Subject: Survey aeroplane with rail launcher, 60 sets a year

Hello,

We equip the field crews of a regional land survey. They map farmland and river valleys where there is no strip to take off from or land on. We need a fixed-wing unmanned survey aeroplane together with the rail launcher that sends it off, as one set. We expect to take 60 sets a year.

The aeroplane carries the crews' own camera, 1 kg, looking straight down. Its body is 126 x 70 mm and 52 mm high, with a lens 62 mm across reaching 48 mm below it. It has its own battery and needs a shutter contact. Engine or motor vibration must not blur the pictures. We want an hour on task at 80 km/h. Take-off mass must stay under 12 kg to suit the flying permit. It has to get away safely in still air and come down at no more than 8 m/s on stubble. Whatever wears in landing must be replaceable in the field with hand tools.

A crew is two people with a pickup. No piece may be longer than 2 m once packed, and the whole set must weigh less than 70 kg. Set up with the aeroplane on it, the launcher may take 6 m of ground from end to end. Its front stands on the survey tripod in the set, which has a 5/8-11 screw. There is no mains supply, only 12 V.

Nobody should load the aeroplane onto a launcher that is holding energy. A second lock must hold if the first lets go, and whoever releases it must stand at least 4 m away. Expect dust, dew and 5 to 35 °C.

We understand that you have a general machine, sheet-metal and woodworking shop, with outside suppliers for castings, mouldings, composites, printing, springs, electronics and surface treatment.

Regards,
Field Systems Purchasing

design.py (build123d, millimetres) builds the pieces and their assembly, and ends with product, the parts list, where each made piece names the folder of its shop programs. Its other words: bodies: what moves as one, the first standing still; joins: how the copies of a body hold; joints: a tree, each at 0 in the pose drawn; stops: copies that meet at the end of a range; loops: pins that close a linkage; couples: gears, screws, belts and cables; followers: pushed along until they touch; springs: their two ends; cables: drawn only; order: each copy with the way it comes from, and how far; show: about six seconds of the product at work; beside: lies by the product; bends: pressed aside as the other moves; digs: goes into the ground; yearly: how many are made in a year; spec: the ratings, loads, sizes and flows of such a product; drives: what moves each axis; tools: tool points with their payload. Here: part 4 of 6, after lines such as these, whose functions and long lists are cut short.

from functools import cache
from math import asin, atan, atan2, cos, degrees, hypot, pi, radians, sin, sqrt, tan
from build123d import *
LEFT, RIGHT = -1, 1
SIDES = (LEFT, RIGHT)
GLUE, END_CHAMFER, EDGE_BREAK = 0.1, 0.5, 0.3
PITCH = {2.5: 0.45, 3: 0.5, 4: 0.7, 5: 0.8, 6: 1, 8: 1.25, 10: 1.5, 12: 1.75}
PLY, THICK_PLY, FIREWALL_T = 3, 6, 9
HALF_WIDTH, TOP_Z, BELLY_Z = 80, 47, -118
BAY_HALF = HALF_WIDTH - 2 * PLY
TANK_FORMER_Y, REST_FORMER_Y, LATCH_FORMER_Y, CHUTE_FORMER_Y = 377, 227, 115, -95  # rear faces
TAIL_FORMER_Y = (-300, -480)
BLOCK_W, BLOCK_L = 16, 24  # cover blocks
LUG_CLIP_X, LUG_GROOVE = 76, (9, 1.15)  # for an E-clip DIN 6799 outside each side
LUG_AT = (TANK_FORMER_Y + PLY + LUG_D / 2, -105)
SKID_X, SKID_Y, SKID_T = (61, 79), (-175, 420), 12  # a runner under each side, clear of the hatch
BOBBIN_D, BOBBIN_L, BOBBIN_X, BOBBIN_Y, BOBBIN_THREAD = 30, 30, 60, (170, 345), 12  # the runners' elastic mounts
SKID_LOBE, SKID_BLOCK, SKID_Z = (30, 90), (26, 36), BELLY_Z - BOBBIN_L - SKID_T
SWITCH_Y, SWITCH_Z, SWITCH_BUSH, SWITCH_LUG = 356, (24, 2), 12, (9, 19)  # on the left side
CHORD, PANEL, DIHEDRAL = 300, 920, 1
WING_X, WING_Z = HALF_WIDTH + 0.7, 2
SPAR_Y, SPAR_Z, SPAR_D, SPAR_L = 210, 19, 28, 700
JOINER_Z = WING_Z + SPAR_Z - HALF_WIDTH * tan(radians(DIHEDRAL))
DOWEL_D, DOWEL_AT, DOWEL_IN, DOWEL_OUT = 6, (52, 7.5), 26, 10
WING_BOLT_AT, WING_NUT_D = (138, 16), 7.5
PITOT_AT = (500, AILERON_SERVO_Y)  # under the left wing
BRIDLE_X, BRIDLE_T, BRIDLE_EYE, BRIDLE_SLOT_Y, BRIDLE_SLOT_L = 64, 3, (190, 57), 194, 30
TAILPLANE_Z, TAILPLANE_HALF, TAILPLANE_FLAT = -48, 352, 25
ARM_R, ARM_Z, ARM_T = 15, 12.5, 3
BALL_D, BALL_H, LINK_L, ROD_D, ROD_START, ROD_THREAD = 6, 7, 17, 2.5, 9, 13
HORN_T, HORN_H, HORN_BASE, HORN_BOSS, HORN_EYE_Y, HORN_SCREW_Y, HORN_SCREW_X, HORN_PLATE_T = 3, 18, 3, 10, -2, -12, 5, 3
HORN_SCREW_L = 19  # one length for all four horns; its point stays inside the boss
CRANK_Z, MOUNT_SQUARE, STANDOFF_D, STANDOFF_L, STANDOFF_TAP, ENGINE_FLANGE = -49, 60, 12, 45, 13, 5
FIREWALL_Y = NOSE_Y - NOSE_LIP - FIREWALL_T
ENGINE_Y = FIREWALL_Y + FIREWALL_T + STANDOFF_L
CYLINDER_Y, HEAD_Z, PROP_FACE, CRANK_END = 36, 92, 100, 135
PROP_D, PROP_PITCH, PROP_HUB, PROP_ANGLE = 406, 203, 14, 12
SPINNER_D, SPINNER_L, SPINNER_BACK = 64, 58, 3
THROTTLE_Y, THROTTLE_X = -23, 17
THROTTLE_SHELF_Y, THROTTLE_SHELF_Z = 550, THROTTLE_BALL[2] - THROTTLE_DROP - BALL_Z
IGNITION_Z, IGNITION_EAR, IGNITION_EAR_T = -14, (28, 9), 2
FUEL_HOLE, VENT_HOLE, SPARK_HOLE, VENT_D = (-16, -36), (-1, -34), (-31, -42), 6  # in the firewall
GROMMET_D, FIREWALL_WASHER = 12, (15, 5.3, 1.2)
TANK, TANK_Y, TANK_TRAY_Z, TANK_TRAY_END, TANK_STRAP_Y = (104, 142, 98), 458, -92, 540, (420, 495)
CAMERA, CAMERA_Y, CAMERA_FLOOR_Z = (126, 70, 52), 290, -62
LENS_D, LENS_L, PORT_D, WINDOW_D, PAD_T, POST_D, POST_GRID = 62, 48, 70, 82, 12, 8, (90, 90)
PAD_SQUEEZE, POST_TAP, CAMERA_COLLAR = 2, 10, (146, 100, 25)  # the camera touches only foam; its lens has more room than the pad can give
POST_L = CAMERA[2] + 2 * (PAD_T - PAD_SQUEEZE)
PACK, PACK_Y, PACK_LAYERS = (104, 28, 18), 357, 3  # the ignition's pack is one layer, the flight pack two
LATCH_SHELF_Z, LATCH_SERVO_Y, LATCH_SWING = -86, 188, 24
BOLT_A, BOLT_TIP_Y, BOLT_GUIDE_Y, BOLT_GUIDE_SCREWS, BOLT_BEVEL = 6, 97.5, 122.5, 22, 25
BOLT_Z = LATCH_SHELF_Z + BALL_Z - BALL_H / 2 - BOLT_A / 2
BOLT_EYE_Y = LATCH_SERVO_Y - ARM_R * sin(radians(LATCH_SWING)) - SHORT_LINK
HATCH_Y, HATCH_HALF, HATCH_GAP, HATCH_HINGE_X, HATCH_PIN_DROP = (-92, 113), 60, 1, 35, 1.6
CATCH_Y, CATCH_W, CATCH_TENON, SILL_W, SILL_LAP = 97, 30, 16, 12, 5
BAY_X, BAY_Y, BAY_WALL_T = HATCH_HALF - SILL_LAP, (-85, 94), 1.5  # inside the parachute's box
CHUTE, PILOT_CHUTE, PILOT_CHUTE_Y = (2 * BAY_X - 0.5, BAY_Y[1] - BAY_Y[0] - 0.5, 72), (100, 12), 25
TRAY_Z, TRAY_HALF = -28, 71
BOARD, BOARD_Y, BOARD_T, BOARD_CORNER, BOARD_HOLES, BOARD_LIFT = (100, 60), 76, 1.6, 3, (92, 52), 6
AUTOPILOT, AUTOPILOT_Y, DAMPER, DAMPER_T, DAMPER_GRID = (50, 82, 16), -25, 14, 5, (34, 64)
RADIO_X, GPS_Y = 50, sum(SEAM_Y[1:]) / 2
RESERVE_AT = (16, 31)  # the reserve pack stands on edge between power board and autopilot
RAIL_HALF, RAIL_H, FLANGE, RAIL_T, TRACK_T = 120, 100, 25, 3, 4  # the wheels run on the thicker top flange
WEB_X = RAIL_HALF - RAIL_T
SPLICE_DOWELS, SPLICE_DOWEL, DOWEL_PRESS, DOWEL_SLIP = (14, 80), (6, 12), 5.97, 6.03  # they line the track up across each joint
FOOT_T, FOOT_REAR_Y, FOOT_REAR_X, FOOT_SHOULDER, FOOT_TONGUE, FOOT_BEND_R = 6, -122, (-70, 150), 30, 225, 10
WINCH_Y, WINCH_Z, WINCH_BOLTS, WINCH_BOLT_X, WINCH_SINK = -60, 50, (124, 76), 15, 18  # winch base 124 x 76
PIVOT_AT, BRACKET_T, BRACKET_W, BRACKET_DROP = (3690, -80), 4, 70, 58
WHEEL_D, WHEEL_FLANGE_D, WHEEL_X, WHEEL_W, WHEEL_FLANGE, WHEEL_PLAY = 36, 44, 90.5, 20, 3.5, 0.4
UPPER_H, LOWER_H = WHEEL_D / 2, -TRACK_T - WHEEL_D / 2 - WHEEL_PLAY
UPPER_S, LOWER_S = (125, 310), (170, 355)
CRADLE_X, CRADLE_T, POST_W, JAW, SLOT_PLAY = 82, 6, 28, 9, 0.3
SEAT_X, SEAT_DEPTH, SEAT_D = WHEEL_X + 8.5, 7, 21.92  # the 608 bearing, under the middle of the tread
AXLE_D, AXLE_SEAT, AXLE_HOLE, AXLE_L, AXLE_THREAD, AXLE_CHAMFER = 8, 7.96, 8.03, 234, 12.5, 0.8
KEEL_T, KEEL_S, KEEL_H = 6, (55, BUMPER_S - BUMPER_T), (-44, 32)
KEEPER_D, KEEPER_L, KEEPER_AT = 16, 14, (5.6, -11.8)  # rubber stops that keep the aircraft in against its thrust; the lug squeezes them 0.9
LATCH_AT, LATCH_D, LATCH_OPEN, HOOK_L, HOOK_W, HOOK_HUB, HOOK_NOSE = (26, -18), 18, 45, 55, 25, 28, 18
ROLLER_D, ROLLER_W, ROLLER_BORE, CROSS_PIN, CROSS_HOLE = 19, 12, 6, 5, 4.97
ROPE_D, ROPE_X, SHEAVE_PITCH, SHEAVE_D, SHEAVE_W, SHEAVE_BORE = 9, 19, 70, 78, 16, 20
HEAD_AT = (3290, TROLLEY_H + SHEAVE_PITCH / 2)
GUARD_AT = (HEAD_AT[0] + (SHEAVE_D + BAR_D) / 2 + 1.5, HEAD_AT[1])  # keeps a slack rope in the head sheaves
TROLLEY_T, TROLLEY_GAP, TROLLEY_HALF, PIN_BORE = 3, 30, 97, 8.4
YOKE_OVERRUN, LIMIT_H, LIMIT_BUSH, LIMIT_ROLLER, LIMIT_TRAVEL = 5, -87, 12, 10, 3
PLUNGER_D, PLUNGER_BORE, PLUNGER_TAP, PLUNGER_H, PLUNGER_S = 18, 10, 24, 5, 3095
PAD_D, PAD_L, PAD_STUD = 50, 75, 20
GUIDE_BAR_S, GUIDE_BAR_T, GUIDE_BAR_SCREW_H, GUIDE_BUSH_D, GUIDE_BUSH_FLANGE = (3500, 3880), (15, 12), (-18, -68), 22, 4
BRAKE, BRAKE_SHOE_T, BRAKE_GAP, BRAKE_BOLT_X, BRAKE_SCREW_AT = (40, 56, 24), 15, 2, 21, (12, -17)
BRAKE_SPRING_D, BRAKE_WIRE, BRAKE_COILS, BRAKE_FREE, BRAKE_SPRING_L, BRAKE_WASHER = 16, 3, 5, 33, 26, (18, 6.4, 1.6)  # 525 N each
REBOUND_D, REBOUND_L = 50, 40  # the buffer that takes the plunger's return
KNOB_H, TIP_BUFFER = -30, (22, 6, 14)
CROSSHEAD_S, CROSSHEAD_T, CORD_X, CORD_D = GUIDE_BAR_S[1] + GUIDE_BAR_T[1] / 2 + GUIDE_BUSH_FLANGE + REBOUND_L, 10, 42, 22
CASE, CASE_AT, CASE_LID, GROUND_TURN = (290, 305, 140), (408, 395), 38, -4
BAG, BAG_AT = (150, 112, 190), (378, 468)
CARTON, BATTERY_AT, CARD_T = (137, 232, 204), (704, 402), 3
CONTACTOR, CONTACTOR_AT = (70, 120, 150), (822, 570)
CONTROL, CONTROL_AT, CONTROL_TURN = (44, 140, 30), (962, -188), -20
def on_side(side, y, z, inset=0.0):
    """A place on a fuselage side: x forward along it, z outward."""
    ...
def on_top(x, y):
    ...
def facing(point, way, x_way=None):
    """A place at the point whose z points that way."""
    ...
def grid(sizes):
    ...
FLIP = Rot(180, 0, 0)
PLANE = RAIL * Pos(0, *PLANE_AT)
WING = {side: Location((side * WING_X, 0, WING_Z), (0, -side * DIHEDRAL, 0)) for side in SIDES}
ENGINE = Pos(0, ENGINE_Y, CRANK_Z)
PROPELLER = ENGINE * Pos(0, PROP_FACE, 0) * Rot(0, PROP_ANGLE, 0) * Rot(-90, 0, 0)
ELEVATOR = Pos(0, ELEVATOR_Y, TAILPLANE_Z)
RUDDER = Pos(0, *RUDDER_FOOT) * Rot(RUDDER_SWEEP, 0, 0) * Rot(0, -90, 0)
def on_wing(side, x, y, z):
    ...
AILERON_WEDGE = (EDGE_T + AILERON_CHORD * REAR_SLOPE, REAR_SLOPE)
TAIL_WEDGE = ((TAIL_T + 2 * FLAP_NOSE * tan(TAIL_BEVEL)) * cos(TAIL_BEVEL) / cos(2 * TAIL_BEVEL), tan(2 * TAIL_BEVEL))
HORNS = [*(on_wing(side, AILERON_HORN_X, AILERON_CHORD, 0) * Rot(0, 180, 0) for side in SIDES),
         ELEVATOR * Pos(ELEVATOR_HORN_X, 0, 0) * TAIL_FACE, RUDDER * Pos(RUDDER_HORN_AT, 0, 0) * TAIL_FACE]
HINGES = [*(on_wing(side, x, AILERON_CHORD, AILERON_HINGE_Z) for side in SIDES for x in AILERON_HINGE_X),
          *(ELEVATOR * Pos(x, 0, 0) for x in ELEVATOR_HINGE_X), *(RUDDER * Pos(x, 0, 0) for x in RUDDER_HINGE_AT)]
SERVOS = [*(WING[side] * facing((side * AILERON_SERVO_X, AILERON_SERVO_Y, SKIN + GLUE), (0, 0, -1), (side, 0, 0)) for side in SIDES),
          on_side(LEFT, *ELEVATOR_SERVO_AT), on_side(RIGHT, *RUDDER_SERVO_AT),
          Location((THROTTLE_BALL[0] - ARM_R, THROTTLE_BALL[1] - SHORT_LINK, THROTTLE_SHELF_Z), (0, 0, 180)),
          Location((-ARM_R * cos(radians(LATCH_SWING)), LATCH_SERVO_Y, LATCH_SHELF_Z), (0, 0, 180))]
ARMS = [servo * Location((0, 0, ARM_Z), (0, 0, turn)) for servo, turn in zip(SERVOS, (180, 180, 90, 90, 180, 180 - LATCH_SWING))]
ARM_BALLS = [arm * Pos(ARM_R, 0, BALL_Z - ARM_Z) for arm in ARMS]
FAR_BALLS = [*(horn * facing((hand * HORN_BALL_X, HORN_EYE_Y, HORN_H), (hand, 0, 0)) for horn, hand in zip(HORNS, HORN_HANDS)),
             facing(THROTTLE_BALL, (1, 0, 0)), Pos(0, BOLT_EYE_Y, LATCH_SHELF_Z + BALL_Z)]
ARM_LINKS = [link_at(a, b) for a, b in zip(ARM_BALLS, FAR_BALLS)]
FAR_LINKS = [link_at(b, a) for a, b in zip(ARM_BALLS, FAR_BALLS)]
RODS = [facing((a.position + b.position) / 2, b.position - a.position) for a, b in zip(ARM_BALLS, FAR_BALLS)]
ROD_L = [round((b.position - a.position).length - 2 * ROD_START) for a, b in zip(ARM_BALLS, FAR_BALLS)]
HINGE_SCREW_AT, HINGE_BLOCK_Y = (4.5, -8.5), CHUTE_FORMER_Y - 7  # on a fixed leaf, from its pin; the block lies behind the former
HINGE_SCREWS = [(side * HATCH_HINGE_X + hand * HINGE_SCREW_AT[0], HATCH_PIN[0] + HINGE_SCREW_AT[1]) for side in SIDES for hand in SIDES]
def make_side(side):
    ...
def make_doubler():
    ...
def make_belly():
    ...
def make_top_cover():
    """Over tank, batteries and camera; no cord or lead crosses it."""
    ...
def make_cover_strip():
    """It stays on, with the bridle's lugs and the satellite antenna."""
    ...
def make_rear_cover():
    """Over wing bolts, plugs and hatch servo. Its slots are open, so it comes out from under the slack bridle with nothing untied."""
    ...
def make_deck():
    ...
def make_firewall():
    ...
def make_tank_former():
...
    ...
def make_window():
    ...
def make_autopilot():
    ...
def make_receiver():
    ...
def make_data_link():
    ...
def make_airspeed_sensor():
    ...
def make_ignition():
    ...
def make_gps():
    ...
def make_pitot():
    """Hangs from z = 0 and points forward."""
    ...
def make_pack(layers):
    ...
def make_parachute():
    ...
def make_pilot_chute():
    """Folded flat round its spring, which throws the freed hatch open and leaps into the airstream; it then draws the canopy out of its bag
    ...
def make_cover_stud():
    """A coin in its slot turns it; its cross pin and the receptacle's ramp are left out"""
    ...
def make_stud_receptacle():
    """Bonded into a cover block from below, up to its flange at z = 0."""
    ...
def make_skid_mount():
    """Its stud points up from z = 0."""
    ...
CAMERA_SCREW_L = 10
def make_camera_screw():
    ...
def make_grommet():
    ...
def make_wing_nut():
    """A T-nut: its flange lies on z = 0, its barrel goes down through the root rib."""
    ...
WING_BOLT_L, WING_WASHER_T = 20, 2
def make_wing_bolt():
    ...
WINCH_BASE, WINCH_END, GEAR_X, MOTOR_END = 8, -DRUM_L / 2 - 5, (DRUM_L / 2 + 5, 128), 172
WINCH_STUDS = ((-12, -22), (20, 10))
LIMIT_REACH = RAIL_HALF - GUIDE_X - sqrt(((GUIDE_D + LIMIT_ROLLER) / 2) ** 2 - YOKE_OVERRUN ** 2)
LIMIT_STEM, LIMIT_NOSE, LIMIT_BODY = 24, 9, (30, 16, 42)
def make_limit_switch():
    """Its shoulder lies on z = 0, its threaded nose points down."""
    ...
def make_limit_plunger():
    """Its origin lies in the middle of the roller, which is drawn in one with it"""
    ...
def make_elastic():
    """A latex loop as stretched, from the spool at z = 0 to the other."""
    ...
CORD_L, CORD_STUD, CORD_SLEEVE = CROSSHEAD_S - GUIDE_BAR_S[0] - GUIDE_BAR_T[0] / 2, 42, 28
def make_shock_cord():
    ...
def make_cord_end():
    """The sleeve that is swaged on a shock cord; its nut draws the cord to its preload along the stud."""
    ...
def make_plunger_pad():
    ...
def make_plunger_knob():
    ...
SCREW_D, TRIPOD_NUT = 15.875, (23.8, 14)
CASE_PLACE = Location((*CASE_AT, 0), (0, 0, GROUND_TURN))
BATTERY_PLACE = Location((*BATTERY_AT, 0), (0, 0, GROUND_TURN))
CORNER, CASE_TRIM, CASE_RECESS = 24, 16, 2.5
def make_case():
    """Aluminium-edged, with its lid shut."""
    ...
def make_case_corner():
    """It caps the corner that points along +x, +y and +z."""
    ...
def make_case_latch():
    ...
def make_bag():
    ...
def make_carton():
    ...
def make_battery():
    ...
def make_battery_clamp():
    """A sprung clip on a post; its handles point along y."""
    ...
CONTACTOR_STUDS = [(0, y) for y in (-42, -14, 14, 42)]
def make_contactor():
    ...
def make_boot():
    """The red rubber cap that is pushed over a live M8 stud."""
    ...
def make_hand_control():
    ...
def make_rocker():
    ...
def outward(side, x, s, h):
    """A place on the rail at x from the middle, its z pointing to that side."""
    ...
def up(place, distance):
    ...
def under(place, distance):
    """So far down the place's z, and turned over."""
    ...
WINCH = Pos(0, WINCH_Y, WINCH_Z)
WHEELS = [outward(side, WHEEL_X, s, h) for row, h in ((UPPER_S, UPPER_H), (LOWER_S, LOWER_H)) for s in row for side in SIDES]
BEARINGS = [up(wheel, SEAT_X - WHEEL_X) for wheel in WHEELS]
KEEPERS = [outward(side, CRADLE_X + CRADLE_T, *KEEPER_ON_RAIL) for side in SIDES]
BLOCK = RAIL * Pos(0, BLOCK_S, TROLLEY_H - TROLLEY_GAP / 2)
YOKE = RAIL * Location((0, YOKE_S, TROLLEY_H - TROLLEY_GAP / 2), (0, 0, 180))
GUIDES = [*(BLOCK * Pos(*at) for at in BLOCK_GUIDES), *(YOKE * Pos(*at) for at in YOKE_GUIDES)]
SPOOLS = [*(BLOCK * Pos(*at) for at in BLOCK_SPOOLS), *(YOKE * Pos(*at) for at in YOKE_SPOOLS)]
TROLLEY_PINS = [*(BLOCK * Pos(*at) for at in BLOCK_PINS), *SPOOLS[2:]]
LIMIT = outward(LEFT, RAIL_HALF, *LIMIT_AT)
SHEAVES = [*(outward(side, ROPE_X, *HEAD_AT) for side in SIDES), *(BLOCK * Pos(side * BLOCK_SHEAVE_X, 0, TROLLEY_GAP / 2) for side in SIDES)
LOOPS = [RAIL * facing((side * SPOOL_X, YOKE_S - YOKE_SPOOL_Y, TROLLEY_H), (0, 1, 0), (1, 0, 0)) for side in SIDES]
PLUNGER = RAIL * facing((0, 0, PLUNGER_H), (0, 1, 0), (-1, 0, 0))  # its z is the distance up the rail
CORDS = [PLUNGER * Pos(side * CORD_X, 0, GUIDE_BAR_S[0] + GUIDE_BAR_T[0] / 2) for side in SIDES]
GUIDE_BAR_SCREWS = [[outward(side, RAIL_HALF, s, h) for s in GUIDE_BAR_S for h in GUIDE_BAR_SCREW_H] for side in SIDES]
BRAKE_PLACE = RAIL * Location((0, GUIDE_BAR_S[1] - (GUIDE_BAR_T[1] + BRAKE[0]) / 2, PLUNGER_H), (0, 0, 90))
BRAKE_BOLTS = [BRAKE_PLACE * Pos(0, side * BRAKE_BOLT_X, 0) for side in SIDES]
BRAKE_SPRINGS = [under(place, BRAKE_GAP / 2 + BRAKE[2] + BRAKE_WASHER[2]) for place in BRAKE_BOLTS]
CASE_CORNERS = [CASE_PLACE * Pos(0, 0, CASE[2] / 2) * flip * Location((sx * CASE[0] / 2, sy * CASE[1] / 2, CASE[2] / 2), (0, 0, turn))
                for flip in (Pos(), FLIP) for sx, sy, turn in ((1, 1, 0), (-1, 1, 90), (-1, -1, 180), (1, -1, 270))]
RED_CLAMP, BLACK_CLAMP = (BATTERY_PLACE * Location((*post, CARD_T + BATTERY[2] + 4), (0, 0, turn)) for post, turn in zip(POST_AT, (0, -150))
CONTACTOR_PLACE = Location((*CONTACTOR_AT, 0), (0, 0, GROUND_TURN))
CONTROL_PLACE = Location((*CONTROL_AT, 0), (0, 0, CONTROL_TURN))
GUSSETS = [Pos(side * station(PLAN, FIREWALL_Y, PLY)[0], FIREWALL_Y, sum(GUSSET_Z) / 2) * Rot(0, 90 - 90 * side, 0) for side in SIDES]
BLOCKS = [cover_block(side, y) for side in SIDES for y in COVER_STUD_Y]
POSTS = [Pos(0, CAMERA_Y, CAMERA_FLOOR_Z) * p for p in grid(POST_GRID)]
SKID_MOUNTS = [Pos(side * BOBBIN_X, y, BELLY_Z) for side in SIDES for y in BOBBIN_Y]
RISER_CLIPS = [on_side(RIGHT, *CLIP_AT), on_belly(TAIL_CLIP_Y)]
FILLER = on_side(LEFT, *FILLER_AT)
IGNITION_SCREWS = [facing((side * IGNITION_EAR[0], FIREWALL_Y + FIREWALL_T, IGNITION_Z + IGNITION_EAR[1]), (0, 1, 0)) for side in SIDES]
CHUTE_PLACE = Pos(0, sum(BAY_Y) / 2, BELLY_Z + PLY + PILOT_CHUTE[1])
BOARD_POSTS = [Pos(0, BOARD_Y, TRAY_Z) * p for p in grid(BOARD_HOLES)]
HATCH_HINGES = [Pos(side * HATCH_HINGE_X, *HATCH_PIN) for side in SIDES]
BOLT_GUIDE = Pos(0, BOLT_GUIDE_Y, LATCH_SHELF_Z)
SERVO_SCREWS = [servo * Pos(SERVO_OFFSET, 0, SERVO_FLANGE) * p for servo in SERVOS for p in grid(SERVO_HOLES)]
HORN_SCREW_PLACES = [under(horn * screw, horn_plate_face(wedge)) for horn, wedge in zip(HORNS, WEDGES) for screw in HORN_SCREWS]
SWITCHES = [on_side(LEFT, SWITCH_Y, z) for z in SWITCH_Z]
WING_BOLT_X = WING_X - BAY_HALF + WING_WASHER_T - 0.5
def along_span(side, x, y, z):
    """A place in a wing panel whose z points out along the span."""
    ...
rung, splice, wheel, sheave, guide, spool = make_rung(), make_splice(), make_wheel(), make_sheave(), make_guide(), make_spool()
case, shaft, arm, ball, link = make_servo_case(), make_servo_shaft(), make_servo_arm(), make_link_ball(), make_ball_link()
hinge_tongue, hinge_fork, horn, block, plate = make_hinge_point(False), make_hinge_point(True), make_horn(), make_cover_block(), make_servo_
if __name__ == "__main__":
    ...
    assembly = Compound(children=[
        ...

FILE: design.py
        outward(RIGHT, -CRADLE_X, *REST_ON_RAIL) * make_rest_bar(),  # Rest bar-1
        *[outward(side, REST_X, *REST_ON_RAIL) * make_rest_roller() for side in SIDES],  # Rest roller
        outward(RIGHT, -REST_SPACER_X, *REST_ON_RAIL) * make_rest_spacer(),  # Rest spacer-1
        *[outward(side, CRADLE_X + CRADLE_T, *REST_ON_RAIL) * make_button_screw(6, 16) for side in SIDES],  # Rest screw

        *[outward(RIGHT, -AXLE_L / 2, s, UPPER_H) * make_axle() for s in UPPER_S],  # Axle
        *[outward(side, KEEL_T / 2, s, UPPER_H) * make_cross_spacer() for s in UPPER_S for side in SIDES],  # Cross spacer
        *[up(place, CRADLE_X + CRADLE_T - WHEEL_X) * make_wheel_spacer() for place in WHEELS],  # Wheel spacer
        *[place * wheel for place in WHEELS],  # Wheel
        *[place * make_bearing_ring(608, False) for place in BEARINGS],  # Wheel inner ring
        *[place * make_bearing_ring(608, True) for place in BEARINGS],  # Wheel outer ring
        *[up(place, SEAT_DEPTH) * make_nut(8, True) for place in BEARINGS[:4]],  # Axle nut
        *[up(place, SEAT_DEPTH) * make_cap_screw(8, 35) for place in BEARINGS[4:]],  # Wheel screw
        *[under(place, WHEEL_X - CRADLE_X) * make_nut(8, True) for place in WHEELS[4:]],  # Wheel nut
        *[place * tube(KEEPER_D, 4, KEEPER_L) for place in KEEPERS],  # Keeper
        *[up(place, KEEPER_L) * make_cap_screw(4, 20) for place in KEEPERS],  # Keeper screw

        outward(RIGHT, -WEB_X, *HEAD_AT) * make_head_axle(),  # Head axle-1
        outward(RIGHT, BEARING_W / 2 - ROPE_X, *HEAD_AT) * make_middle_spacer(),  # Middle spacer-1
        *[outward(side, ROPE_X + BEARING_W / 2, *HEAD_AT) * make_head_spacer() for side in SIDES],  # Head spacer
        outward(RIGHT, -WEB_X, *GUARD_AT) * make_rope_guard(),  # Rope guard-1
        *[outward(side, RAIL_HALF, *GUARD_AT) * make_button_screw(6, 16) for side in SIDES],  # Guard screw
        *[place * sheave for place in SHEAVES],  # Sheave
        *[up(place, -BEARING_W / 2) * make_bearing_ring(6004, False) for place in SHEAVES],  # Sheave inner ring
        *[up(place, -BEARING_W / 2) * make_bearing_ring(6004, True) for place in SHEAVES],  # Sheave outer ring
        *[up(place, -TROLLEY_GAP / 2) * make_sheave_pin() for place in SHEAVES[2:]],  # Sheave pin
        *[up(place, BEARING_W / 2) * make_sheave_ring() for place in SHEAVES[2:]],  # Sheave ring
        *[up(BLOCK, z) * make_block_plate() for z in (-TROLLEY_T, TROLLEY_GAP)],  # Block plate
        *[up(YOKE, z) * make_yoke_plate() for z in (-TROLLEY_T, TROLLEY_GAP)],  # Yoke plate
        *[place * guide for place in GUIDES],  # Guide
        *[up(place, TROLLEY_GAP + TROLLEY_T) * make_button_screw(6, 45) for place in GUIDES],  # Guide bolt
        *[under(place, TROLLEY_T) * make_nut(6, True) for place in GUIDES],  # Guide nut
        *[place * spool for place in SPOOLS],  # Spool
        *[up(place, TROLLEY_GAP + TROLLEY_T) * make_cap_screw(8, 50) for place in TROLLEY_PINS],  # Trolley screw
        *[under(place, TROLLEY_T) * make_nut(8, True) for place in TROLLEY_PINS],  # Trolley nut
        *[place * make_elastic() for place in LOOPS],  # Elastic
        LIMIT * make_limit_switch(),  # Limit switch-1
        up(LIMIT, -LIMIT_REACH) * make_limit_plunger(),  # Limit plunger-1
        under(LIMIT, RAIL_T) * make_switch_nut(),  # Limit nut-1
        PLUNGER * Pos(0, -PLUNGER_H, GUIDE_BAR_S[0]) * make_guide_bar(False),  # Rear guide bar-1
        PLUNGER * Pos(0, -PLUNGER_H, GUIDE_BAR_S[1]) * make_guide_bar(True),  # Front guide bar-1
        *[place * make_button_screw(6, 16) for row in GUIDE_BAR_SCREWS for place in row[:-1]],  # Guide bar screw
        *[row[-1] * tube(*TIP_BUFFER) for row in GUIDE_BAR_SCREWS],  # Tip buffer
        *[up(row[-1], TIP_BUFFER[2]) * make_button_screw(6, 30) for row in GUIDE_BAR_SCREWS],  # Buffer screw
        *[place * make_guide_bush() for place in (under(up(PLUNGER, GUIDE_BAR_S[0]), GUIDE_BAR_T[0] / 2), up(PLUNGER, GUIDE_BAR_S[1] + GUIDE_BAR_T[1] / 2))],  # Guide bush
        BRAKE_PLACE * make_brake_block(),  # Brake block-1
        *[BRAKE_PLACE * facing((-BRAKE[0] / 2, side * BRAKE_SCREW_AT[0], BRAKE_SCREW_AT[1]), (-1, 0, 0)) * make_cap_screw(6, 50) for side in SIDES],  # Brake screw
        BRAKE_PLACE * FLIP * make_brake_shoe(),  # Brake shoe-1
        *[up(place, BRAKE_GAP / 2 + BRAKE_SHOE_T) * make_cap_screw(6, 80) for place in BRAKE_BOLTS],  # Brake bolt
        *[place * make_brake_spring() for place in BRAKE_SPRINGS],  # Brake spring
        *[up(place, z) * tube(*BRAKE_WASHER) for z in (-BRAKE_WASHER[2], BRAKE_SPRING_L) for place in BRAKE_SPRINGS],  # Brake washer
        *[up(place, BRAKE_SPRING_L + BRAKE_WASHER[2]) * make_nut(6, True) for place in BRAKE_SPRINGS],  # Brake nut
        up(PLUNGER, PLUNGER_S + PAD_L) * make_plunger(),  # Plunger-1
        up(PLUNGER, PLUNGER_S) * make_plunger_pad(),  # Plunger pad-1
        up(PLUNGER, CROSSHEAD_S) * make_crosshead(),  # Crosshead-1
        up(PLUNGER, CROSSHEAD_S - REBOUND_L) * tube(REBOUND_D, PLUNGER_D - 0.5, REBOUND_L),  # Rebound buffer-1
        up(PLUNGER, CROSSHEAD_S + CROSSHEAD_T) * make_cap_screw(12, 30),  # Crosshead screw-1
        PLUNGER * Pos(0, KNOB_H - PLUNGER_H, CROSSHEAD_S + CROSSHEAD_T) * make_plunger_knob(),  # Plunger knob-1
        *[up(place, CORD_SLEEVE) * make_shock_cord() for place in CORDS],  # Shock cord
        *[place * make_cord_end() for place in (*CORDS, *(up(cord, CORD_L) * FLIP for cord in CORDS))],  # Cord end
        *[place * make_nut(8, True) for place in (*(under(cord, GUIDE_BAR_T[0]) for cord in CORDS), *(up(cord, CORD_L + CROSSHEAD_T) for cord in CORDS))],  # Cord nut

        CASE_PLACE * make_case(),  # Case-1
        *[place * make_case_corner() for place in CASE_CORNERS],  # Case corner
        *[CASE_PLACE * facing((side * 102, 1.5 - CASE[1] / 2, CASE[2] - CASE_LID), (0, -1, 0), (1, 0, 0)) * make_case_latch() for side in SIDES],  # Case latch
        Location((*BAG_AT, CASE[2] - 2 - CASE_RECESS), (0, 0, GROUND_TURN)) * make_bag(),  # Camera bag-1
        BATTERY_PLACE * make_carton(),  # Carton-1
        up(BATTERY_PLACE, CARD_T) * make_battery(),  # Winch battery-1
        RED_CLAMP * make_battery_clamp(),  # Red clamp-1
        BLACK_CLAMP * make_battery_clamp(),  # Black clamp-1
        CONTACTOR_PLACE * make_contactor(),  # Contactor-1
        *[place * make_boot() for place in (CONTACTOR_PLACE * Pos(*CONTACTOR_STUDS[-1], CONTACTOR[2]), WINCH * Pos(MOTOR_END, *WINCH_STUDS[0]) * ALONG_X)],  # Boot
        CONTROL_PLACE * make_hand_control(),  # Hand control-1
        CONTROL_PLACE * Pos(0, -26, CONTROL[2]) * make_rocker(),  # Rocker-1

        PLANE * make_side(LEFT),  # Left side-1
        PLANE * make_side(RIGHT),  # Right side-1
        *[PLANE * Pos(x, 0, 0) * make_doubler() for x in (-BAY_HALF - PLY, BAY_HALF)],  # Doubler
        PLANE * make_belly(),  # Belly-1
        PLANE * make_deck(),  # Deck-1
        PLANE * make_top_cover(),  # Top cover-1
        PLANE * on_top(0, GPS_Y) * make_cover_strip(),  # Cover strip-1
        PLANE * make_rear_cover(),  # Rear cover-1
        PLANE * Pos(0, FIREWALL_Y, 0) * make_firewall(),  # Firewall-1
        PLANE * Pos(0, TANK_FORMER_Y, 0) * make_tank_former(),  # Tank former-1
        PLANE * Pos(0, REST_FORMER_Y, 0) * make_rest_former(),  # Rest former-1
        PLANE * Pos(0, LATCH_FORMER_Y, 0) * make_latch_former(),  # Latch former-1
        PLANE * Pos(0, CHUTE_FORMER_Y, 0) * make_chute_former(),  # Chute former-1
        PLANE * Pos(0, TAIL_FORMER_Y[0], 0) * make_tail_former(TAIL_FORMER_Y[0]),  # Boom former-1
        PLANE * Pos(0, TAIL_FORMER_Y[1], 0) * make_tail_former(TAIL_FORMER_Y[1]),  # Tail former-1
        *[PLANE * place * make_gusset() for place in GUSSETS],  # Gusset
        *[PLANE * place * block for place in BLOCKS],  # Cover block
        *[PLANE * up(place, -BLOCK_W) * make_stud_receptacle() for place in BLOCKS],  # Stud receptacle
        *[PLANE * up(place, PLY + GLUE) * make_cover_stud() for place in BLOCKS],  # Cover stud
        PLANE * Pos(0, 0, THROTTLE_SHELF_Z) * make_throttle_shelf(),  # Throttle shelf-1
        PLANE * Pos(0, 0, TANK_TRAY_Z) * make_tank_tray(),  # Tank tray-1
        PLANE * Pos(0, 0, CAMERA_FLOOR_Z) * make_camera_floor(),  # Camera floor-1
        PLANE * Pos(0, 0, LATCH_SHELF_Z) * make_latch_shelf(),  # Latch shelf-1
        PLANE * Pos(0, 0, TRAY_Z) * make_avionics_tray(),  # Avionics tray-1
        PLANE * Pos(0, *LUG_AT) * ALONG_X * make_launch_lug(),  # Launch lug-1
        *[PLANE * on_side(side, *LUG_AT, PLY) * make_lug_block() for side in SIDES],  # Lug block
        *[PLANE * facing((side * LUG_CLIP_X, *LUG_AT), (side, 0, 0), (0, 0, -1)) * make_e_clip() for side in SIDES],  # Lug clip
        PLANE * Pos(0, SPAR_Y, JOINER_Z) * make_joiner(),  # Joiner-1
        *[PLANE * on_wing(side, BRIDLE_X + BRIDLE_T / 2 - WING_X, SPAR_Y, SPAR_Z) * make_bridle_lug() for side in SIDES],  # Bridle lug
        PLANE * Pos(0, 0, SKID_Z) * make_skid(LEFT),  # Left skid-1
        PLANE * Pos(0, 0, SKID_Z) * make_skid(RIGHT),  # Right skid-1
        *[PLANE * place * make_skid_mount() for place in SKID_MOUNTS],  # Skid mount
        *[PLANE * up(place, PLY) * make_skid_block() for place in SKID_MOUNTS],  # Skid block
        *[PLANE * under(place, BOBBIN_L + SKID_T) * make_sunk_screw(6, 20) for place in SKID_MOUNTS],  # Skid screw
        *[PLANE * up(place, PLY + THICK_PLY) * make_wing_nut() for place in SKID_MOUNTS],  # Skid nut
        *[PLANE * place * make_riser_clip() for place in RISER_CLIPS],  # Riser clip
        PLANE * Pos(0, CAMERA_Y, BELLY_Z + PLY) * make_window(),  # Window-1

        PLANE * Pos(0, 0, BELLY_Z) * make_hatch(),  # Hatch-1
        PLANE * Pos(0, CATCH_Y, BELLY_Z) * make_hatch_catch(),  # Hatch catch-1
        *[PLANE * Pos(side * (BAY_X + SILL_W / 2), sum(HATCH_Y) / 2, BELLY_Z + PLY) * make_hatch_sill() for side in SIDES],  # Hatch sill
        *[PLANE * Pos(side * (BAY_X + BAY_WALL_T / 2), (CHUTE_FORMER_Y + PLY + LATCH_FORMER_Y) / 2, BELLY_Z + 2 * PLY) * make_bay_wall() for side in SIDES],  # Bay wall
        *[PLANE * Pos(0, y + way * BAY_WALL_T / 2, TRAY_Z - PLY) * make_bay_end() for way, y in zip(SIDES, BAY_Y)],  # Bay end
        *[PLANE * place * make_hatch_hinge(False) for place in HATCH_HINGES],  # Fixed leaf
        *[PLANE * place * make_hatch_hinge(True) for place in HATCH_HINGES],  # Hatch leaf
        PLANE * Pos(0, HINGE_BLOCK_Y, BELLY_Z + PLY) * make_hinge_block(),  # Hinge block-1
        *[PLANE * under(Pos(x, y, BELLY_Z), 1) * make_tapping_screw(2.2, 9.5) for x, y in HINGE_SCREWS],  # Hinge screw
        PLANE * Pos(0, BOLT_EYE_Y, BOLT_Z) * make_hatch_bolt(),  # Hatch bolt-1
        PLANE * BOLT_GUIDE * make_bolt_guide(),  # Bolt guide-1
        *[PLANE * BOLT_GUIDE * Pos(side * BOLT_GUIDE_SCREWS / 2, 0, 3) * make_tapping_screw(2.2, 9.5) for side in SIDES],  # Guide screw
        PLANE * CHUTE_PLACE * make_parachute(),  # Parachute-1
        PLANE * CHUTE_PLACE * Pos(0, PILOT_CHUTE_Y, -PILOT_CHUTE[1]) * make_pilot_chute(),  # Pilot chute-1

        PLANE * WING[LEFT] * make_wing_skin(LEFT),  # Left wing skin-1
        PLANE * WING[RIGHT] * make_wing_skin(RIGHT),  # Right wing skin-1
        PLANE * WING[LEFT] * make_wing_core(LEFT),  # Left wing core-1
        PLANE * WING[RIGHT] * make_wing_core(RIGHT),  # Right wing core-1
        PLANE * WING[LEFT] * make_rear_spar(LEFT),  # Left rear spar-1
        PLANE * WING[RIGHT] * make_rear_spar(RIGHT),  # Right rear spar-1
        PLANE * WING[LEFT] * make_aileron(LEFT),  # Left aileron-1
        PLANE * WING[RIGHT] * make_aileron(RIGHT),  # Right aileron-1
        *[PLANE * on_wing(side, sum(EDGE_X[0]) / 2, 0, 0) * make_trailing_edge(EDGE_X[0]) for side in SIDES],  # Trailing edge
        *[PLANE * on_wing(side, sum(EDGE_X[1]) / 2, 0, 0) * make_trailing_edge(EDGE_X[1]) for side in SIDES],  # Tip edge
        *[PLANE * on_wing(side, THICK_PLY / 2, 0, 0) * make_root_rib() for side in SIDES],  # Root rib
        *[PLANE * on_wing(side, PANEL - PLY / 2, 0, 0) * make_tip_rib() for side in SIDES],  # Tip rib
        *[PLANE * along_span(side, 0, SPAR_Y, SPAR_Z) * make_spar_tube() for side in SIDES],  # Spar tube
        *[PLANE * along_span(side, -DOWEL_OUT, *DOWEL_AT) * make_wing_dowel() for side in SIDES],  # Wing dowel
        *[PLANE * along_span(side, THICK_PLY, *WING_BOLT_AT) * make_wing_nut() for side in SIDES],  # Wing nut
        *[PLANE * under(along_span(side, 0, *WING_BOLT_AT), WING_BOLT_X) * make_wing_bolt() for side in SIDES],  # Wing bolt
        *[PLANE * up(along_span(side, 0, *WING_BOLT_AT), -WING_BOLT_X) * tube(16, 6, WING_WASHER_T) for side in SIDES],  # Wing washer
        PLANE * on_wing(LEFT, *PITOT_AT, 0) * make_pitot(),  # Pitot-1

        PLANE * Pos(0, 0, TAILPLANE_Z) * make_tailplane(),  # Tailplane-1
        *[PLANE * Location((0, 0, TAILPLANE_Z), (0, 90 - 90 * side, 0)) * make_tail_tip() for side in SIDES],  # Tail tip
        PLANE * FIN * make_fin(),  # Fin-1
        PLANE * ELEVATOR * make_elevator(),  # Elevator-1
        PLANE * RUDDER * make_rudder(),  # Rudder-1
        *[PLANE * place * hinge_tongue for place in HINGES],  # Hinge tongue
        *[PLANE * place * hinge_fork for place in HINGES],  # Hinge fork
        *[PLANE * place * horn for place in HORNS],  # Horn
        *[PLANE * place * make_horn_plate(AILERON_WEDGE) for place in HORNS[:2]],  # Aileron horn plate
        *[PLANE * place * make_horn_plate(TAIL_WEDGE) for place in HORNS[2:]],  # Tail horn plate
        *[PLANE * place * make_tapping_screw(2.2, HORN_SCREW_L) for place in HORN_SCREW_PLACES[:4]],  # Aileron horn screw
        *[PLANE * place * make_tapping_screw(2.2, HORN_SCREW_L) for place in HORN_SCREW_PLACES[4:]],  # Tail horn screw

        *[PLANE * up(place, -depth) * plate for place, depth in zip(SERVOS, (0, 0, PLY, PLY))],  # Servo plate
        *[PLANE * place * case for place in SERVOS],  # Servo
        *[PLANE * place * shaft for place in SERVOS],  # Servo shaft
        *[PLANE * place * make_tapping_screw(2.2, 9.5) for place in SERVO_SCREWS],  # Servo screw
        *[PLANE * place * arm for place in ARMS],  # Servo arm
        *[PLANE * up(place, ARM_T) * make_cap_screw(3, 6) for place in ARMS],  # Arm screw
        *[PLANE * place * ball for place in (*ARM_BALLS, *FAR_BALLS)],  # Link ball
        *[PLANE * place * link for place in (*ARM_LINKS, *FAR_LINKS)],  # Ball link
        *[PLANE * place * Pos(LINK_L, 0, 0) * ALONG_X * make_nut(ROD_D) for place in (*ARM_LINKS, *FAR_LINKS)],  # Rod nut
        *[PLANE * up(place, BALL_H / 2) * make_cap_screw(2.5, 10) for place in (*ARM_BALLS, *FAR_BALLS[4:])],  # Ball screw
        *[PLANE * up(place, BALL_H / 2) * make_cap_screw(2.5, 14) for place in FAR_BALLS[:4]],  # Horn bolt
        *[PLANE * under(place, BALL_H / 2 + HORN_T) * make_nut(2.5) for place in FAR_BALLS[:4]],  # Horn nut
        *[PLANE * place * make_push_rod(ROD_L[0]) for place in RODS[:2]],  # Aileron rod
        PLANE * RODS[2] * make_push_rod(ROD_L[2]),  # Elevator rod-1
        PLANE * RODS[3] * make_push_rod(ROD_L[3]),  # Rudder rod-1
        *[PLANE * place * make_push_rod(ROD_L[4]) for place in RODS[4:]],  # Short rod

        *[PLANE * ENGINE * up(mount, -STANDOFF_L) * make_standoff() for mount in MOUNTS],  # Standoff
        *[PLANE * ENGINE * up(mount, ENGINE_FLANGE) * make_cap_screw(5, 16) for mount in MOUNTS],  # Engine screw
        *[PLANE * ENGINE * under(mount, ENGINE_Y - FIREWALL_Y) * tube(*FIREWALL_WASHER) for mount in MOUNTS],  # Firewall washer
        PLANE * Pos(SPARK_HOLE[0], FIREWALL_Y, SPARK_HOLE[1]) * ALONG_Y * make_grommet(),  # Grommet-1
        *[PLANE * ENGINE * under(mount, ENGINE_Y - FIREWALL_Y + FIREWALL_WASHER[2]) * make_cap_screw(5, 20) for mount in MOUNTS],  # Firewall screw
        PLANE * ENGINE * make_crankcase(),  # Crankcase-1
        PLANE * ENGINE * make_cylinder(),  # Cylinder-1
        PLANE * ENGINE * make_silencer(),  # Silencer-1
        PLANE * ENGINE * make_plug_cap(),  # Plug cap-1
        PLANE * ENGINE * make_carburettor(),  # Carburettor-1
        PLANE * ENGINE * Pos(0, THROTTLE_Y, 0) * make_throttle_lever(),  # Throttle lever-1
        PLANE * PROPELLER * make_crankshaft(),  # Crankshaft-1
        PLANE * PROPELLER * make_spinner_back(),  # Spinner back-1
        PLANE * up(PROPELLER, SPINNER_BACK) * make_propeller(),  # Propeller-1
        PLANE * up(PROPELLER, SPINNER_BACK + PROP_HUB) * make_washer(10),  # Propeller washer-1
        PLANE * up(PROPELLER, SPINNER_BACK + PROP_HUB + WASHER[10][2]) * make_nut(10),  # Propeller nut-1
        PLANE * up(PROPELLER, SPINNER_BACK) * make_spinner(),  # Spinner-1
        PLANE * up(PROPELLER, SPINNER_BACK + SPINNER_SEAT) * make_cap_screw(4, 20),  # Spinner screw-1
        PLANE * facing((0, FIREWALL_Y, IGNITION_Z), (0, -1, 0), (1, 0, 0)) * make_ignition(),  # Ignition module-1
        *[PLANE * place * make_cap_screw(3, 16) for place in IGNITION_SCREWS],  # Ignition screw
        *[PLANE * under(place, FIREWALL_T + IGNITION_EAR_T) * make_nut(3, True) for place in IGNITION_SCREWS],  # Ignition nut
        PLANE * FILLER * make_filler(),  # Filler-1
        PLANE * under(FILLER, PLY) * make_switch_nut(),  # Filler nut-1
        PLANE * Pos(0, TANK_Y, TANK_TRAY_Z) * make_tank(),  # Tank-1
        *[PLANE * Pos(0, y, TANK_TRAY_Z - PLY) * make_strap(TANK[0], TANK[2] + PLY, 9) for y in TANK_STRAP_Y],  # Tank strap

        *[PLANE * place * make_camera_post() for place in POSTS],  # Camera post
        *[PLANE * under(place, THICK_PLY) * make_button_screw(4, 12) for place in POSTS],  # Post screw
        *[PLANE * Pos(0, CAMERA_Y, CAMERA_FLOOR_Z + z) * make_camera_pad() for z in (0, POST_L - PAD_T)],  # Camera pad
        PLANE * Pos(0, CAMERA_Y, CAMERA_FLOOR_Z) * make_camera_collar(),  # Camera collar-1
        PLANE * Pos(0, CAMERA_Y, CAMERA_FLOOR_Z + PAD_T - PAD_SQUEEZE) * make_camera(),  # Camera-1
        PLANE * Pos(0, CAMERA_Y, CAMERA_FLOOR_Z + POST_L) * make_camera_plate(),  # Camera plate-1
        *[PLANE * up(place, POST_L + PLY) * make_camera_screw() for place in POSTS],  # Camera screw
        PLANE * Pos(0, PACK_Y, CAMERA_FLOOR_Z) * make_pack(1),  # Ignition battery-1
        PLANE * Location((RESERVE_AT[0], RESERVE_AT[1] + PACK[2] / 2, TRAY_Z + PACK[1] / 2), (90, 0, 0)) * make_pack(1),  # Reserve battery-1
        PLANE * Pos(0, PACK_Y, CAMERA_FLOOR_Z + PACK[2]) * make_pack(PACK_LAYERS - 1),  # Flight battery-1
        PLANE * Location((0, PACK_Y, CAMERA_FLOOR_Z - THICK_PLY), (0, 0, 90)) * make_strap(PACK[1], PACK_LAYERS * PACK[2] + THICK_PLY, 2),  # Battery strap-1
        *[PLANE * place * make_toggle_switch() for place in SWITCHES],  # Switch

        *[PLANE * place * make_switch_nut() for place in SWITCHES],  # Switch nut
        PLANE * Pos(0, BOARD_Y, TRAY_Z + BOARD_LIFT) * make_power_board(),  # Power board-1
        *[PLANE * place * tube(6, 3.2, BOARD_LIFT) for place in BOARD_POSTS],  # Board spacer
        *[PLANE * under(place, PLY) * make_sunk_screw(3, 16) for place in BOARD_POSTS],  # Board screw
        *[PLANE * up(place, BOARD_LIFT + BOARD_T) * make_nut(3, True) for place in BOARD_POSTS],  # Board nut
        *[PLANE * Pos(0, AUTOPILOT_Y, TRAY_Z) * place * make_damper() for place in grid(DAMPER_GRID)],  # Damper
        PLANE * Pos(0, AUTOPILOT_Y, TRAY_Z + DAMPER_T) * make_autopilot(),  # Autopilot-1
        PLANE * Pos(-RADIO_X, AUTOPILOT_Y - 14, TRAY_Z) * make_receiver(),  # Receiver-1
        PLANE * Pos(RADIO_X, AUTOPILOT_Y, TRAY_Z) * make_data_link(),  # Data link-1
        PLANE * Pos(-RADIO_X, AUTOPILOT_Y + 40, TRAY_Z) * make_airspeed_sensor(),  # Airspeed sensor-1
        PLANE * on_top(0, GPS_Y) * make_gps(),  # GPS antenna-1
    ])


# ======== The product

ORANGE, ALLOY, BLACK, RED = "#ff6a13 paint", "aluminium", "black plastic", "#d8301e plastic"
ALU, EXTRUDED, SHEET_ALU, ACETAL = "aluminium 6061-T6", "aluminium 6063-T6", "aluminium 5052-H32", "acetal (POM)"


def made(material, finish, *names):
    return {name: {"folder": name.lower().replace(" ", "_"), "material": material, "finish": finish} for name in names}


def standard(size, *names):
    return {name: {"bought": size} for name in names}


def bought(what, finish, material, grams, **more):
    return {"bought": what, "finish": finish, "material": material, "grams": grams, **more}


def thread(d, start, end, male=False, pitch=None):
    return {"male": male, "d": d, "pitch": pitch or PITCH[d], "from": list(start), "to": list(end)}


ENGINE_UNIT = "two-stroke petrol motor 26 cc, 2.1 kW at 8500 rpm, with carburettor and silencer"
SERVO_UNIT = "servo 40 x 20 x 36, metal gears 300:1, 1 N m at 6.6 V, 2 A stalled"
WINCH_UNIT = "winch 907 kg with 12 V 600 W motor, planetary gearbox 103:1 and brake"
TRIPOD_UNIT, CASE_UNIT, CONTROL_UNIT = "aluminium survey tripod 5/8-11", "aluminium flight case", "winch hand control, hold to run"
LINK_UNIT, HINGE_UNIT, LEAF_UNIT, ROLLER_UNIT = "ball link M2.5", "pinned hinge point 1/8 inch", "pinned nylon hinge 16 x 30", "needle track roller NATR6"
CORD_UNIT = "shock cord 22 mm with swaged M8 studs, 333 free, 500 N at 10%, 1800 N at 105%"
LATCH_UNIT, LIMIT_UNIT = "flanged ball bearing F6802-2RS, 15 x 24 x 5", "sealed roller plunger limit switch, normally closed, 30 V 5 A"
CHUTE_UNIT = "parachute 2.3 m in a deployment bag, with a pilot chute of 0.4 m whose spring gives 30 N packed"
STEEL = "mild steel S235"
PANEL_NUT = bought("panel nut M12 x 0.75", "chrome", "brass C360", 1, threads=[thread(SWITCH_BUSH, (0, 0, 0), (0, 0, 2), False, 0.75)])
T_NUT = bought("pronged T-nut M6", "zinc steel", STEEL, 3, threads=[thread(6, (0, 0, 1.2), (0, 0, 0.5 - THICK_PLY))])

PIECES = {
    **made(ALU, ALLOY, *(f"{side} {section} rail" for side in ("Left", "Right") for section in ("foot", "middle", "head"))),
    **made(EXTRUDED, ALLOY, "Left draw lug", "Right draw lug", "Joint lug"),
    **made(ALU, ALLOY, "Rung", "Splice", "Cradle side", "Cross spacer", "Wheel spacer", "Middle spacer", "Head spacer", "Sheave", "Sheave pin", "Sheave ring", "Bumper", "Rope guard",
           "Block plate", "Yoke plate", "Rear guide bar", "Front guide bar", "Crosshead", "Stop post", "Joiner", "Bridle lug", "Spar tube",
           "Camera post", "Hatch bolt", "Thimble", "Rest bar", "Rest spacer"),
    **made("stainless steel 303", "stainless steel", "Standoff"),  # steel brings the balance forward
    **made(SHEET_ALU, ALLOY, "Foot plate", "Foot bridge", "Tripod bracket"),
    **made(ALU, "black anodised aluminium", "Plunger"),
    **made("aluminium 7075-T6", ALLOY, "Launch lug"),
    **made("bakelite", "#4a2c1c plastic", "Brake block", "Brake shoe"),  # phenolic laminate
    **made("spring steel", "zinc steel", "Brake spring"),
    **made("steel C45", "zinc steel", "Stake", "Keel", "Latch hook", "Axle"),
    **made("alloy steel 42CrMo4", "zinc steel", "Latch shaft", "Head axle"),
    **made("stainless steel 304", "stainless steel", "Latch spring", "Aileron rod", "Elevator rod", "Rudder rod", "Short rod"),
    **made(ACETAL, "#d9d3a6 plastic", "Wheel"),
    **made(ACETAL, BLACK, "Guide", "Guide bush", "Spool", "Rest roller"),
    **made("PA12", BLACK, "Release wheel", "Riser clip", "Bolt guide"),
    **made("PA12", "#e8cf8a plastic", "Horn", "Aileron horn plate", "Tail horn plate"),
    **made("ash", "ash", "Left skid", "Right skid"),
    **made("plywood", ORANGE, "Left side", "Right side", "Belly", "Deck", "Top cover", "Cover strip", "Rear cover", "Firewall", "Hatch",
           "Left wing skin", "Right wing skin", "Root rib", "Tip rib"),
    **made("plywood", "plywood", "Doubler", "Tank former", "Rest former", "Latch former", "Chute former", "Boom former", "Tail former", "Throttle shelf", "Tank tray",
           "Camera floor", "Camera plate", "Latch shelf", "Avionics tray", "Servo plate", "Lug block", "Skid block", "Hinge block", "Hatch catch", "Hatch sill", "Bay wall", "Bay end"),
    **made("cedar", ORANGE, "Left aileron", "Right aileron", "Tailplane", "Tail tip", "Fin", "Elevator", "Rudder", "Left rear spar", "Right rear spar", "Trailing edge", "Tip edge"),
    **made("spruce", "spruce", "Gusset", "Cover block"),
    **made("beech", "beech", "Wing dowel"),
    **made("foam", "white foam", "Left wing core", "Right wing core"),  # extruded polystyrene of 30 kg/m3
    **made("foam", "dark grey foam", "Camera pad", "Camera collar", "Damper"),
    **made("FR4", "green", "Power board"),
    **made(ACETAL, BLACK, "Fairlead roller"),

    **standard("ISO7380 M8x12", "Splice screw", "Shaft screw"),
    **standard("ISO7380 M8x16", "Rung screw", "Draw lug screw"),
    **standard("ISO7380 M8x20", "Foot screw"),
    **standard("ISO7380 M6x16", "Bridge screw", "Guide bar screw", "Guard screw", "Bumper screw", "Rest screw"),
    **standard("ISO7380 M6x30", "Buffer screw"),
    **standard("ISO7380 M6x45", "Guide bolt"),
    **standard("ISO7380 M4x12", "Post screw"),
    **standard("ISO4762 M12x30", "Crosshead screw"),
    **standard("ISO4762 M8x20", "Pivot screw"),
    **standard("ISO4762 M8x25", "Draw bolt"),
    **standard("ISO4762 M8x35", "Wheel screw"),
    **standard("ISO4762 M8x50", "Trolley screw"),
    **standard("ISO4762 M8x65", "Rope screw"),
    **standard("ISO4762 M6x35", "Roller screw"),
    **standard("ISO4762 M6x50", "Brake screw"),
    **standard("ISO4762 M6x80", "Brake bolt"),
    **standard("ISO4762 M5x16", "Stop screw", "Engine screw"),
    **standard("ISO4762 M5x20", "Firewall screw"),
    **standard("ISO4762 M4x12", "Joint bolt"),
    **standard("ISO4762 M4x20", "Keeper screw", "Spinner screw"),
    **standard("ISO4762 M4x25", "Spring foot"),
    **standard("ISO4762 M3x6", "Arm screw"),
    **standard("ISO4762 M3x16", "Ignition screw"),
    **standard("ISO4762 M2.5x10", "Ball screw"),
    **standard("ISO4762 M2.5x14", "Horn bolt"),
    **standard("ISO10642 M8x16", "Winch screw"),
    **standard("ISO10642 M6x20", "Skid screw"),
    **standard("ISO10642 M4x12", "Joint lug screw"),
    **standard("ISO10642 M3x16", "Board screw"),
    **standard("TAPPING 2.2x9.5", "Servo screw", "Guide screw", "Hinge screw"),
    **standard(f"TAPPING 2.2x{HORN_SCREW_L}", "Aileron horn screw", "Tail horn screw"),
    **standard("TAPPING 4.2x22", "Spring peg"),
    **standard("ISO7040 M8", "Draw nut", "Foot nut", "Axle nut", "Wheel nut", "Trolley nut", "Cord nut", "Rope nut"),
    **standard("ISO7040 M6", "Bridge nut", "Roller nut", "Guide nut", "Brake nut"),
    **standard("ISO10511 M4", "Joint lug nut", "Joint nut"),
    **standard("ISO10511 M3", "Board nut", "Ignition nut"),
    **standard("ISO4032 M10", "Propeller nut"),
    **standard("ISO4032 M4", "Spring nut"),
    **standard("ISO4032 M2.5", "Horn nut", "Rod nut"),
    **standard("ISO7089 M10", "Propeller washer"),
    **standard("ISO7089 M8", "Shaft washer"),
    **standard(f"DIN6799 {LUG_GROOVE[0]}", "Lug clip"),
    **standard(f"ISO2338 {SPLICE_DOWEL[0]}x{SPLICE_DOWEL[1]}", "Splice dowel"),
    **standard(f"ISO2338 {CROSS_PIN}x{HOOK_HUB}", "Cross pin"),
    **standard("BEARING 608", "Wheel inner ring", "Wheel outer ring"),
    **standard("BEARING 6004", "Sheave inner ring", "Sheave outer ring"),

    "Diamond pin": bought("hardened diamond locating pin, shank 6 x 9, head 5.98 x 3", "stainless steel", "stainless steel 420", 2.3),  # its shank is ground to m6, like the dowels
    "Brake washer": bought("large washer 6.4 x 18 x 1.6", "zinc steel", STEEL, 2.8),
    "Latch inner ring": bought(LATCH_UNIT, "steel", "bearing steel 100Cr6", 3),
    "Latch outer ring": bought(LATCH_UNIT, "steel", "bearing steel 100Cr6", 5),
    "Limit switch": bought(LIMIT_UNIT, BLACK, "PA6-GF30", 45, threads=[thread(LIMIT_BUSH, (0, 0, 0), (0, 0, -LIMIT_NOSE), True, 0.75)]),
    "Limit plunger": bought(LIMIT_UNIT, "stainless steel", "stainless steel 420", 9),
    "Limit nut": PANEL_NUT,
    "Firewall washer": bought("large washer 5.3 x 15 x 1.2", "zinc steel", STEEL, 1.5),
    "Grommet": bought("grommet 8 x 12 for a 9 mm wall", "black rubber", "rubber NBR", 1),
    "Lock screw": bought("star knob screw M8 x 12", RED, "PA6", 20, threads=[thread(8, (0, 0, 0), (0, 0, -12), True)]),
    "Safety pin": bought("hardened pin 10 x 240 with spring detent and ring", "stainless steel", "stainless steel 420", 150),
    "Roller hub": bought(ROLLER_UNIT, "steel", "bearing steel 100Cr6", 8),
    "Roller": bought(ROLLER_UNIT, "steel", "bearing steel 100Cr6", 12),
    "Keeper": bought("rubber buffer 16 x 14 on a steel sleeve", "black rubber", "rubber", 4),
    "Tip buffer": bought("rubber buffer 22 x 14 on a steel sleeve", "black rubber", "rubber", 7),
    "Elastic": bought("latex catapult loop 27 mm, 940 free, 1580 N at 180%", "#b39552 rubber", "rubber NR", 1080),
    "Shock cord": bought(CORD_UNIT, "black rubber", "rubber NR", 115),
    "Cord end": bought(CORD_UNIT, ALLOY, ALU, 30, threads=[thread(8, (0, 0, 0), (0, 0, -CORD_STUD), True)]),
    "Plunger pad": bought("cellular polyurethane buffer 50 x 75, 250 J, with an M12 stud", "black rubber", "rubber PU", 110,
                          threads=[thread(12, (0, 0, PAD_L), (0, 0, PAD_L + PAD_STUD), True)]),
    "Rebound buffer": bought("cellular polyurethane spring 50 x 17.5 x 40, 110 J", "black rubber", "rubber PU", 40),
    "Plunger knob": bought("ball handle with M8 stud", BLACK, "PA6", 45, threads=[thread(8, (0, 0, 0), (0, 0, -CROSSHEAD_T), True)]),
    "Winch": bought(WINCH_UNIT, "#26262a paint", STEEL, 5000, threads=[
        thread(8, (WINCH_BOLT_X + p.position.X, p.position.Y, FOOT_T - WINCH_Z), (WINCH_BOLT_X + p.position.X, p.position.Y, FOOT_T - WINCH_Z + 12)) for p in grid(WINCH_BOLTS)]),
    "Winch drum": bought(WINCH_UNIT, "zinc steel", STEEL, 1500),
    "Tripod head": bought(TRIPOD_UNIT, ALLOY, "aluminium A380", 700, threads=[thread(SCREW_D, (0, 0, 0), (0, 0, BRACKET_T + TRIPOD_NUT[1] + 2), True, 2.309)]),
    "Tripod nut": bought("hexagon nut 5/8-11", "zinc steel", STEEL, 32, threads=[thread(SCREW_D, (0, 0, 0), (0, 0, TRIPOD_NUT[1]), False, 2.309)]),
    "Leg cap": bought(TRIPOD_UNIT, RED, "PA6-GF30", 160),
    "Leg tube": bought(TRIPOD_UNIT, ALLOY, EXTRUDED, 150),
    "Leg clamp": bought(TRIPOD_UNIT, RED, "PA6-GF30", 130),
    "Lower leg": bought(TRIPOD_UNIT, ALLOY, EXTRUDED, 240),
    "Leg runner": bought(TRIPOD_UNIT, RED, "PA6-GF30", 30),
    "Leg foot": bought(TRIPOD_UNIT, "#d8301e paint", STEEL, 260),
    "Case": bought(CASE_UNIT, "#c2c6cf paint", ALU, 2200),
    "Case corner": bought(CASE_UNIT, BLACK, "ABS", 8),
    "Case latch": bought(CASE_UNIT, "dark grey paint", STEEL, 30),
    "Camera bag": bought("camera bag", "black fabric", "fabric", 350),
    "Carton": bought("battery carton", "#1767b8 paint", "card", 200),
    "Winch battery": bought("lead-acid battery U1, 12 V 35 Ah", "#b9bcc4 plastic", "PP", 10500),
    "Red clamp": bought("battery clip 100 A, red", RED, "copper", 60),
    "Black clamp": bought("battery clip 100 A, black", BLACK, "copper", 60),
    "Contactor": bought("sealed reversing contactor 12 V 150 A with breaker, isolator and limit input", BLACK, "PA6-GF30", 800),
    "Boot": bought("terminal boot", "red rubber", "rubber", 6),
    "Hand control": bought(CONTROL_UNIT, BLACK, "ABS", 110),
    "Rocker": bought(CONTROL_UNIT, RED, "ABS", 5),

    "Servo": bought(SERVO_UNIT, BLACK, "PA6-GF30", 52),
    "Servo shaft": bought(SERVO_UNIT, "brass", "brass C360", 4, threads=[thread(3, (0, 0, ARM_Z + 2), (0, 0, ARM_Z - 5))]),
    "Servo arm": bought("aluminium servo arm, 25 splines", "black anodised aluminium", ALU, 2, threads=[thread(2.5, (ARM_R, 0, 0), (ARM_R, 0, ARM_T))]),
    "Link ball": bought(LINK_UNIT, "brass", "brass C360", 0.7),
    "Ball link": bought(LINK_UNIT, BLACK, "PA6", 0.4, threads=[thread(2.5, (LINK_L, 0, 0), (7.5, 0, 0))]),
    "Hinge tongue": bought(HINGE_UNIT, "white plastic", "PA6", 0.2),
    "Hinge fork": bought(HINGE_UNIT, "white plastic", "PA6", 0.2),
    "Fixed leaf": bought(LEAF_UNIT, "white plastic", "PA6", 0.4),
    "Hatch leaf": bought(LEAF_UNIT, "white plastic", "PA6", 0.4),
    "Wing nut": T_NUT,
    "Skid nut": T_NUT,
    "Skid mount": bought("cellular polyurethane bobbin 30 x 30, M6 stud and thread", "black rubber", "rubber PU", 20,
                         threads=[thread(6, (0, 0, 0), (0, 0, BOBBIN_THREAD), True), thread(6, (0, 0, -BOBBIN_L), (0, 0, BOBBIN_THREAD - BOBBIN_L))]),
    "Cover stud": bought("quarter-turn stud 4 x 22, slotted", "#ff6a13 paint", STEEL, 2.5),
    "Stud receptacle": bought("bond-in spring clip receptacle for a quarter-turn stud 4", BLACK, "PA6", 1),
    "Camera screw": bought("knurled thumb screw M4 x 10", BLACK, "PA6", 2, threads=[thread(4, (0, 0, 0), (0, 0, -CAMERA_SCREW_L), True)]),
    "Filler": bought("fuel filler with plug", ALLOY, ALU, 5, threads=[thread(SWITCH_BUSH, (0, 0, 0), (0, 0, -8), True, 0.75)]),
    "Filler nut": PANEL_NUT,
    "Wing bolt": bought("knurled thumb screw M6 x 20", "white plastic", "PA6", 4, threads=[thread(6, (0, 0, 0), (0, 0, -WING_BOLT_L), True)]),
    "Wing washer": bought("rubber washer 6 x 16 x 2", "black rubber", "rubber", 0.5),
    "Crankcase": bought(ENGINE_UNIT, "#232326 paint", "aluminium A380", 330),
    "Cylinder": bought(ENGINE_UNIT, ALLOY, "aluminium A356", 290),
    "Silencer": bought(ENGINE_UNIT, "#3a3538 paint", ALU, 130),
    "Plug cap": bought(ENGINE_UNIT, "dark grey rubber", "silicone", 25),
    "Carburettor": bought(ENGINE_UNIT, ALLOY, "aluminium A380", 110),
    "Throttle lever": bought(ENGINE_UNIT, "zinc steel", STEEL, 6, threads=[thread(2.5, (THROTTLE_X, 0, ARM_R), (THROTTLE_X + ARM_T, 0, ARM_R))]),
    "Crankshaft": bought(ENGINE_UNIT, "steel", "alloy steel 42CrMo4", 150,
                         threads=[thread(10, (0, 0, 15), (0, 0, CRANK_END - PROP_FACE), True), thread(4, (0, 0, CRANK_END - PROP_FACE), (0, 0, CRANK_END - PROP_FACE - 12))]),
    "Propeller": bought("propeller 16 x 8 inch", "#8f9490 plastic", "PA6-GF30", 85),
    "Spinner back": bought("spinner 64 mm", "#c4202c paint", ALU, 18),
    "Spinner": bought("spinner 64 mm", "#c4202c paint", ALU, 32),
    "Ignition module": bought("capacitor discharge ignition 4.8 to 8.4 V 0.6 A", ALLOY, ALU, 110),
    "Tank": bought("fuel tank 1.4 litres with weighted pickup", "white plastic", "HDPE", 130),
    "Tank strap": bought("hook and loop strap 16 x 450", "black fabric", "fabric", 6),
    "Battery strap": bought("hook and loop strap 16 x 200", "black fabric", "fabric", 3),
    "Camera": bought("survey camera with 35 mm lens and its own battery", BLACK, "PC", 950),
    "Window": bought("optical window 82 x 3", "clear", "glass", 40),
    "Flight battery": bought("LiFe battery 6.6 V 4200 mAh 20 A with protection", "#2b5fb0 plastic", "PVC", 225),
    "Ignition battery": bought("LiFe battery 6.6 V 2100 mAh 20 A with protection", "#2b5fb0 plastic", "PVC", 115),
    "Reserve battery": bought("LiFe battery 6.6 V 2100 mAh 20 A with protection", "#2b5fb0 plastic", "PVC", 115),
    "Switch": bought("toggle switch 20 A", "chrome", "PA6-GF30", 18, threads=[thread(SWITCH_BUSH, (0, 0, -PLY), (0, 0, 8), True, 0.75)]),
    "Switch nut": PANEL_NUT,
    "Board spacer": bought("nylon spacer 3.2 x 6 x 6", "white plastic", "PA6", 0.2),
    "Autopilot": bought("autopilot 5 V 0.5 A with gyros, accelerometers and barometer", BLACK, "ABS", 45),
    "Receiver": bought("radio control receiver 2.4 GHz 5 V", BLACK, "ABS", 14),
    "Data link": bought("telemetry radio 900 MHz 5 V 1 W with aerial", ALLOY, ALU, 45),
    "Airspeed sensor": bought("differential pressure sensor 5 V", BLACK, "ABS", 8),
    "GPS antenna": bought("satellite receiver with patch antenna 5 V", "#9aa4a8 plastic", "ABS", 18),
    "Pitot": bought("pitot-static tube on a mast", ALLOY, ALU, 14),
    "Parachute": bought(CHUTE_UNIT, "#e8e4da fabric", "fabric", 600),
    "Pilot chute": bought(CHUTE_UNIT, "#e8e4da fabric", "fabric", 45),
}


def n(name, *numbers):
    """Copies by name: n("Rung") is Rung-1, n("Rung", 2, 4) are Rung-2 to Rung-4."""
    first, last = (numbers or (1,))[0], (numbers or (1,))[-1]
    return [f"{name}-{k}" for k in range(first, last + 1)]


def ones(*names):
    return [f"{name}-1" for name in names]


def at(place, *point):
    return [round(v, 4) for v in (place * Pos(*(point or (0, 0, 0)))).position]
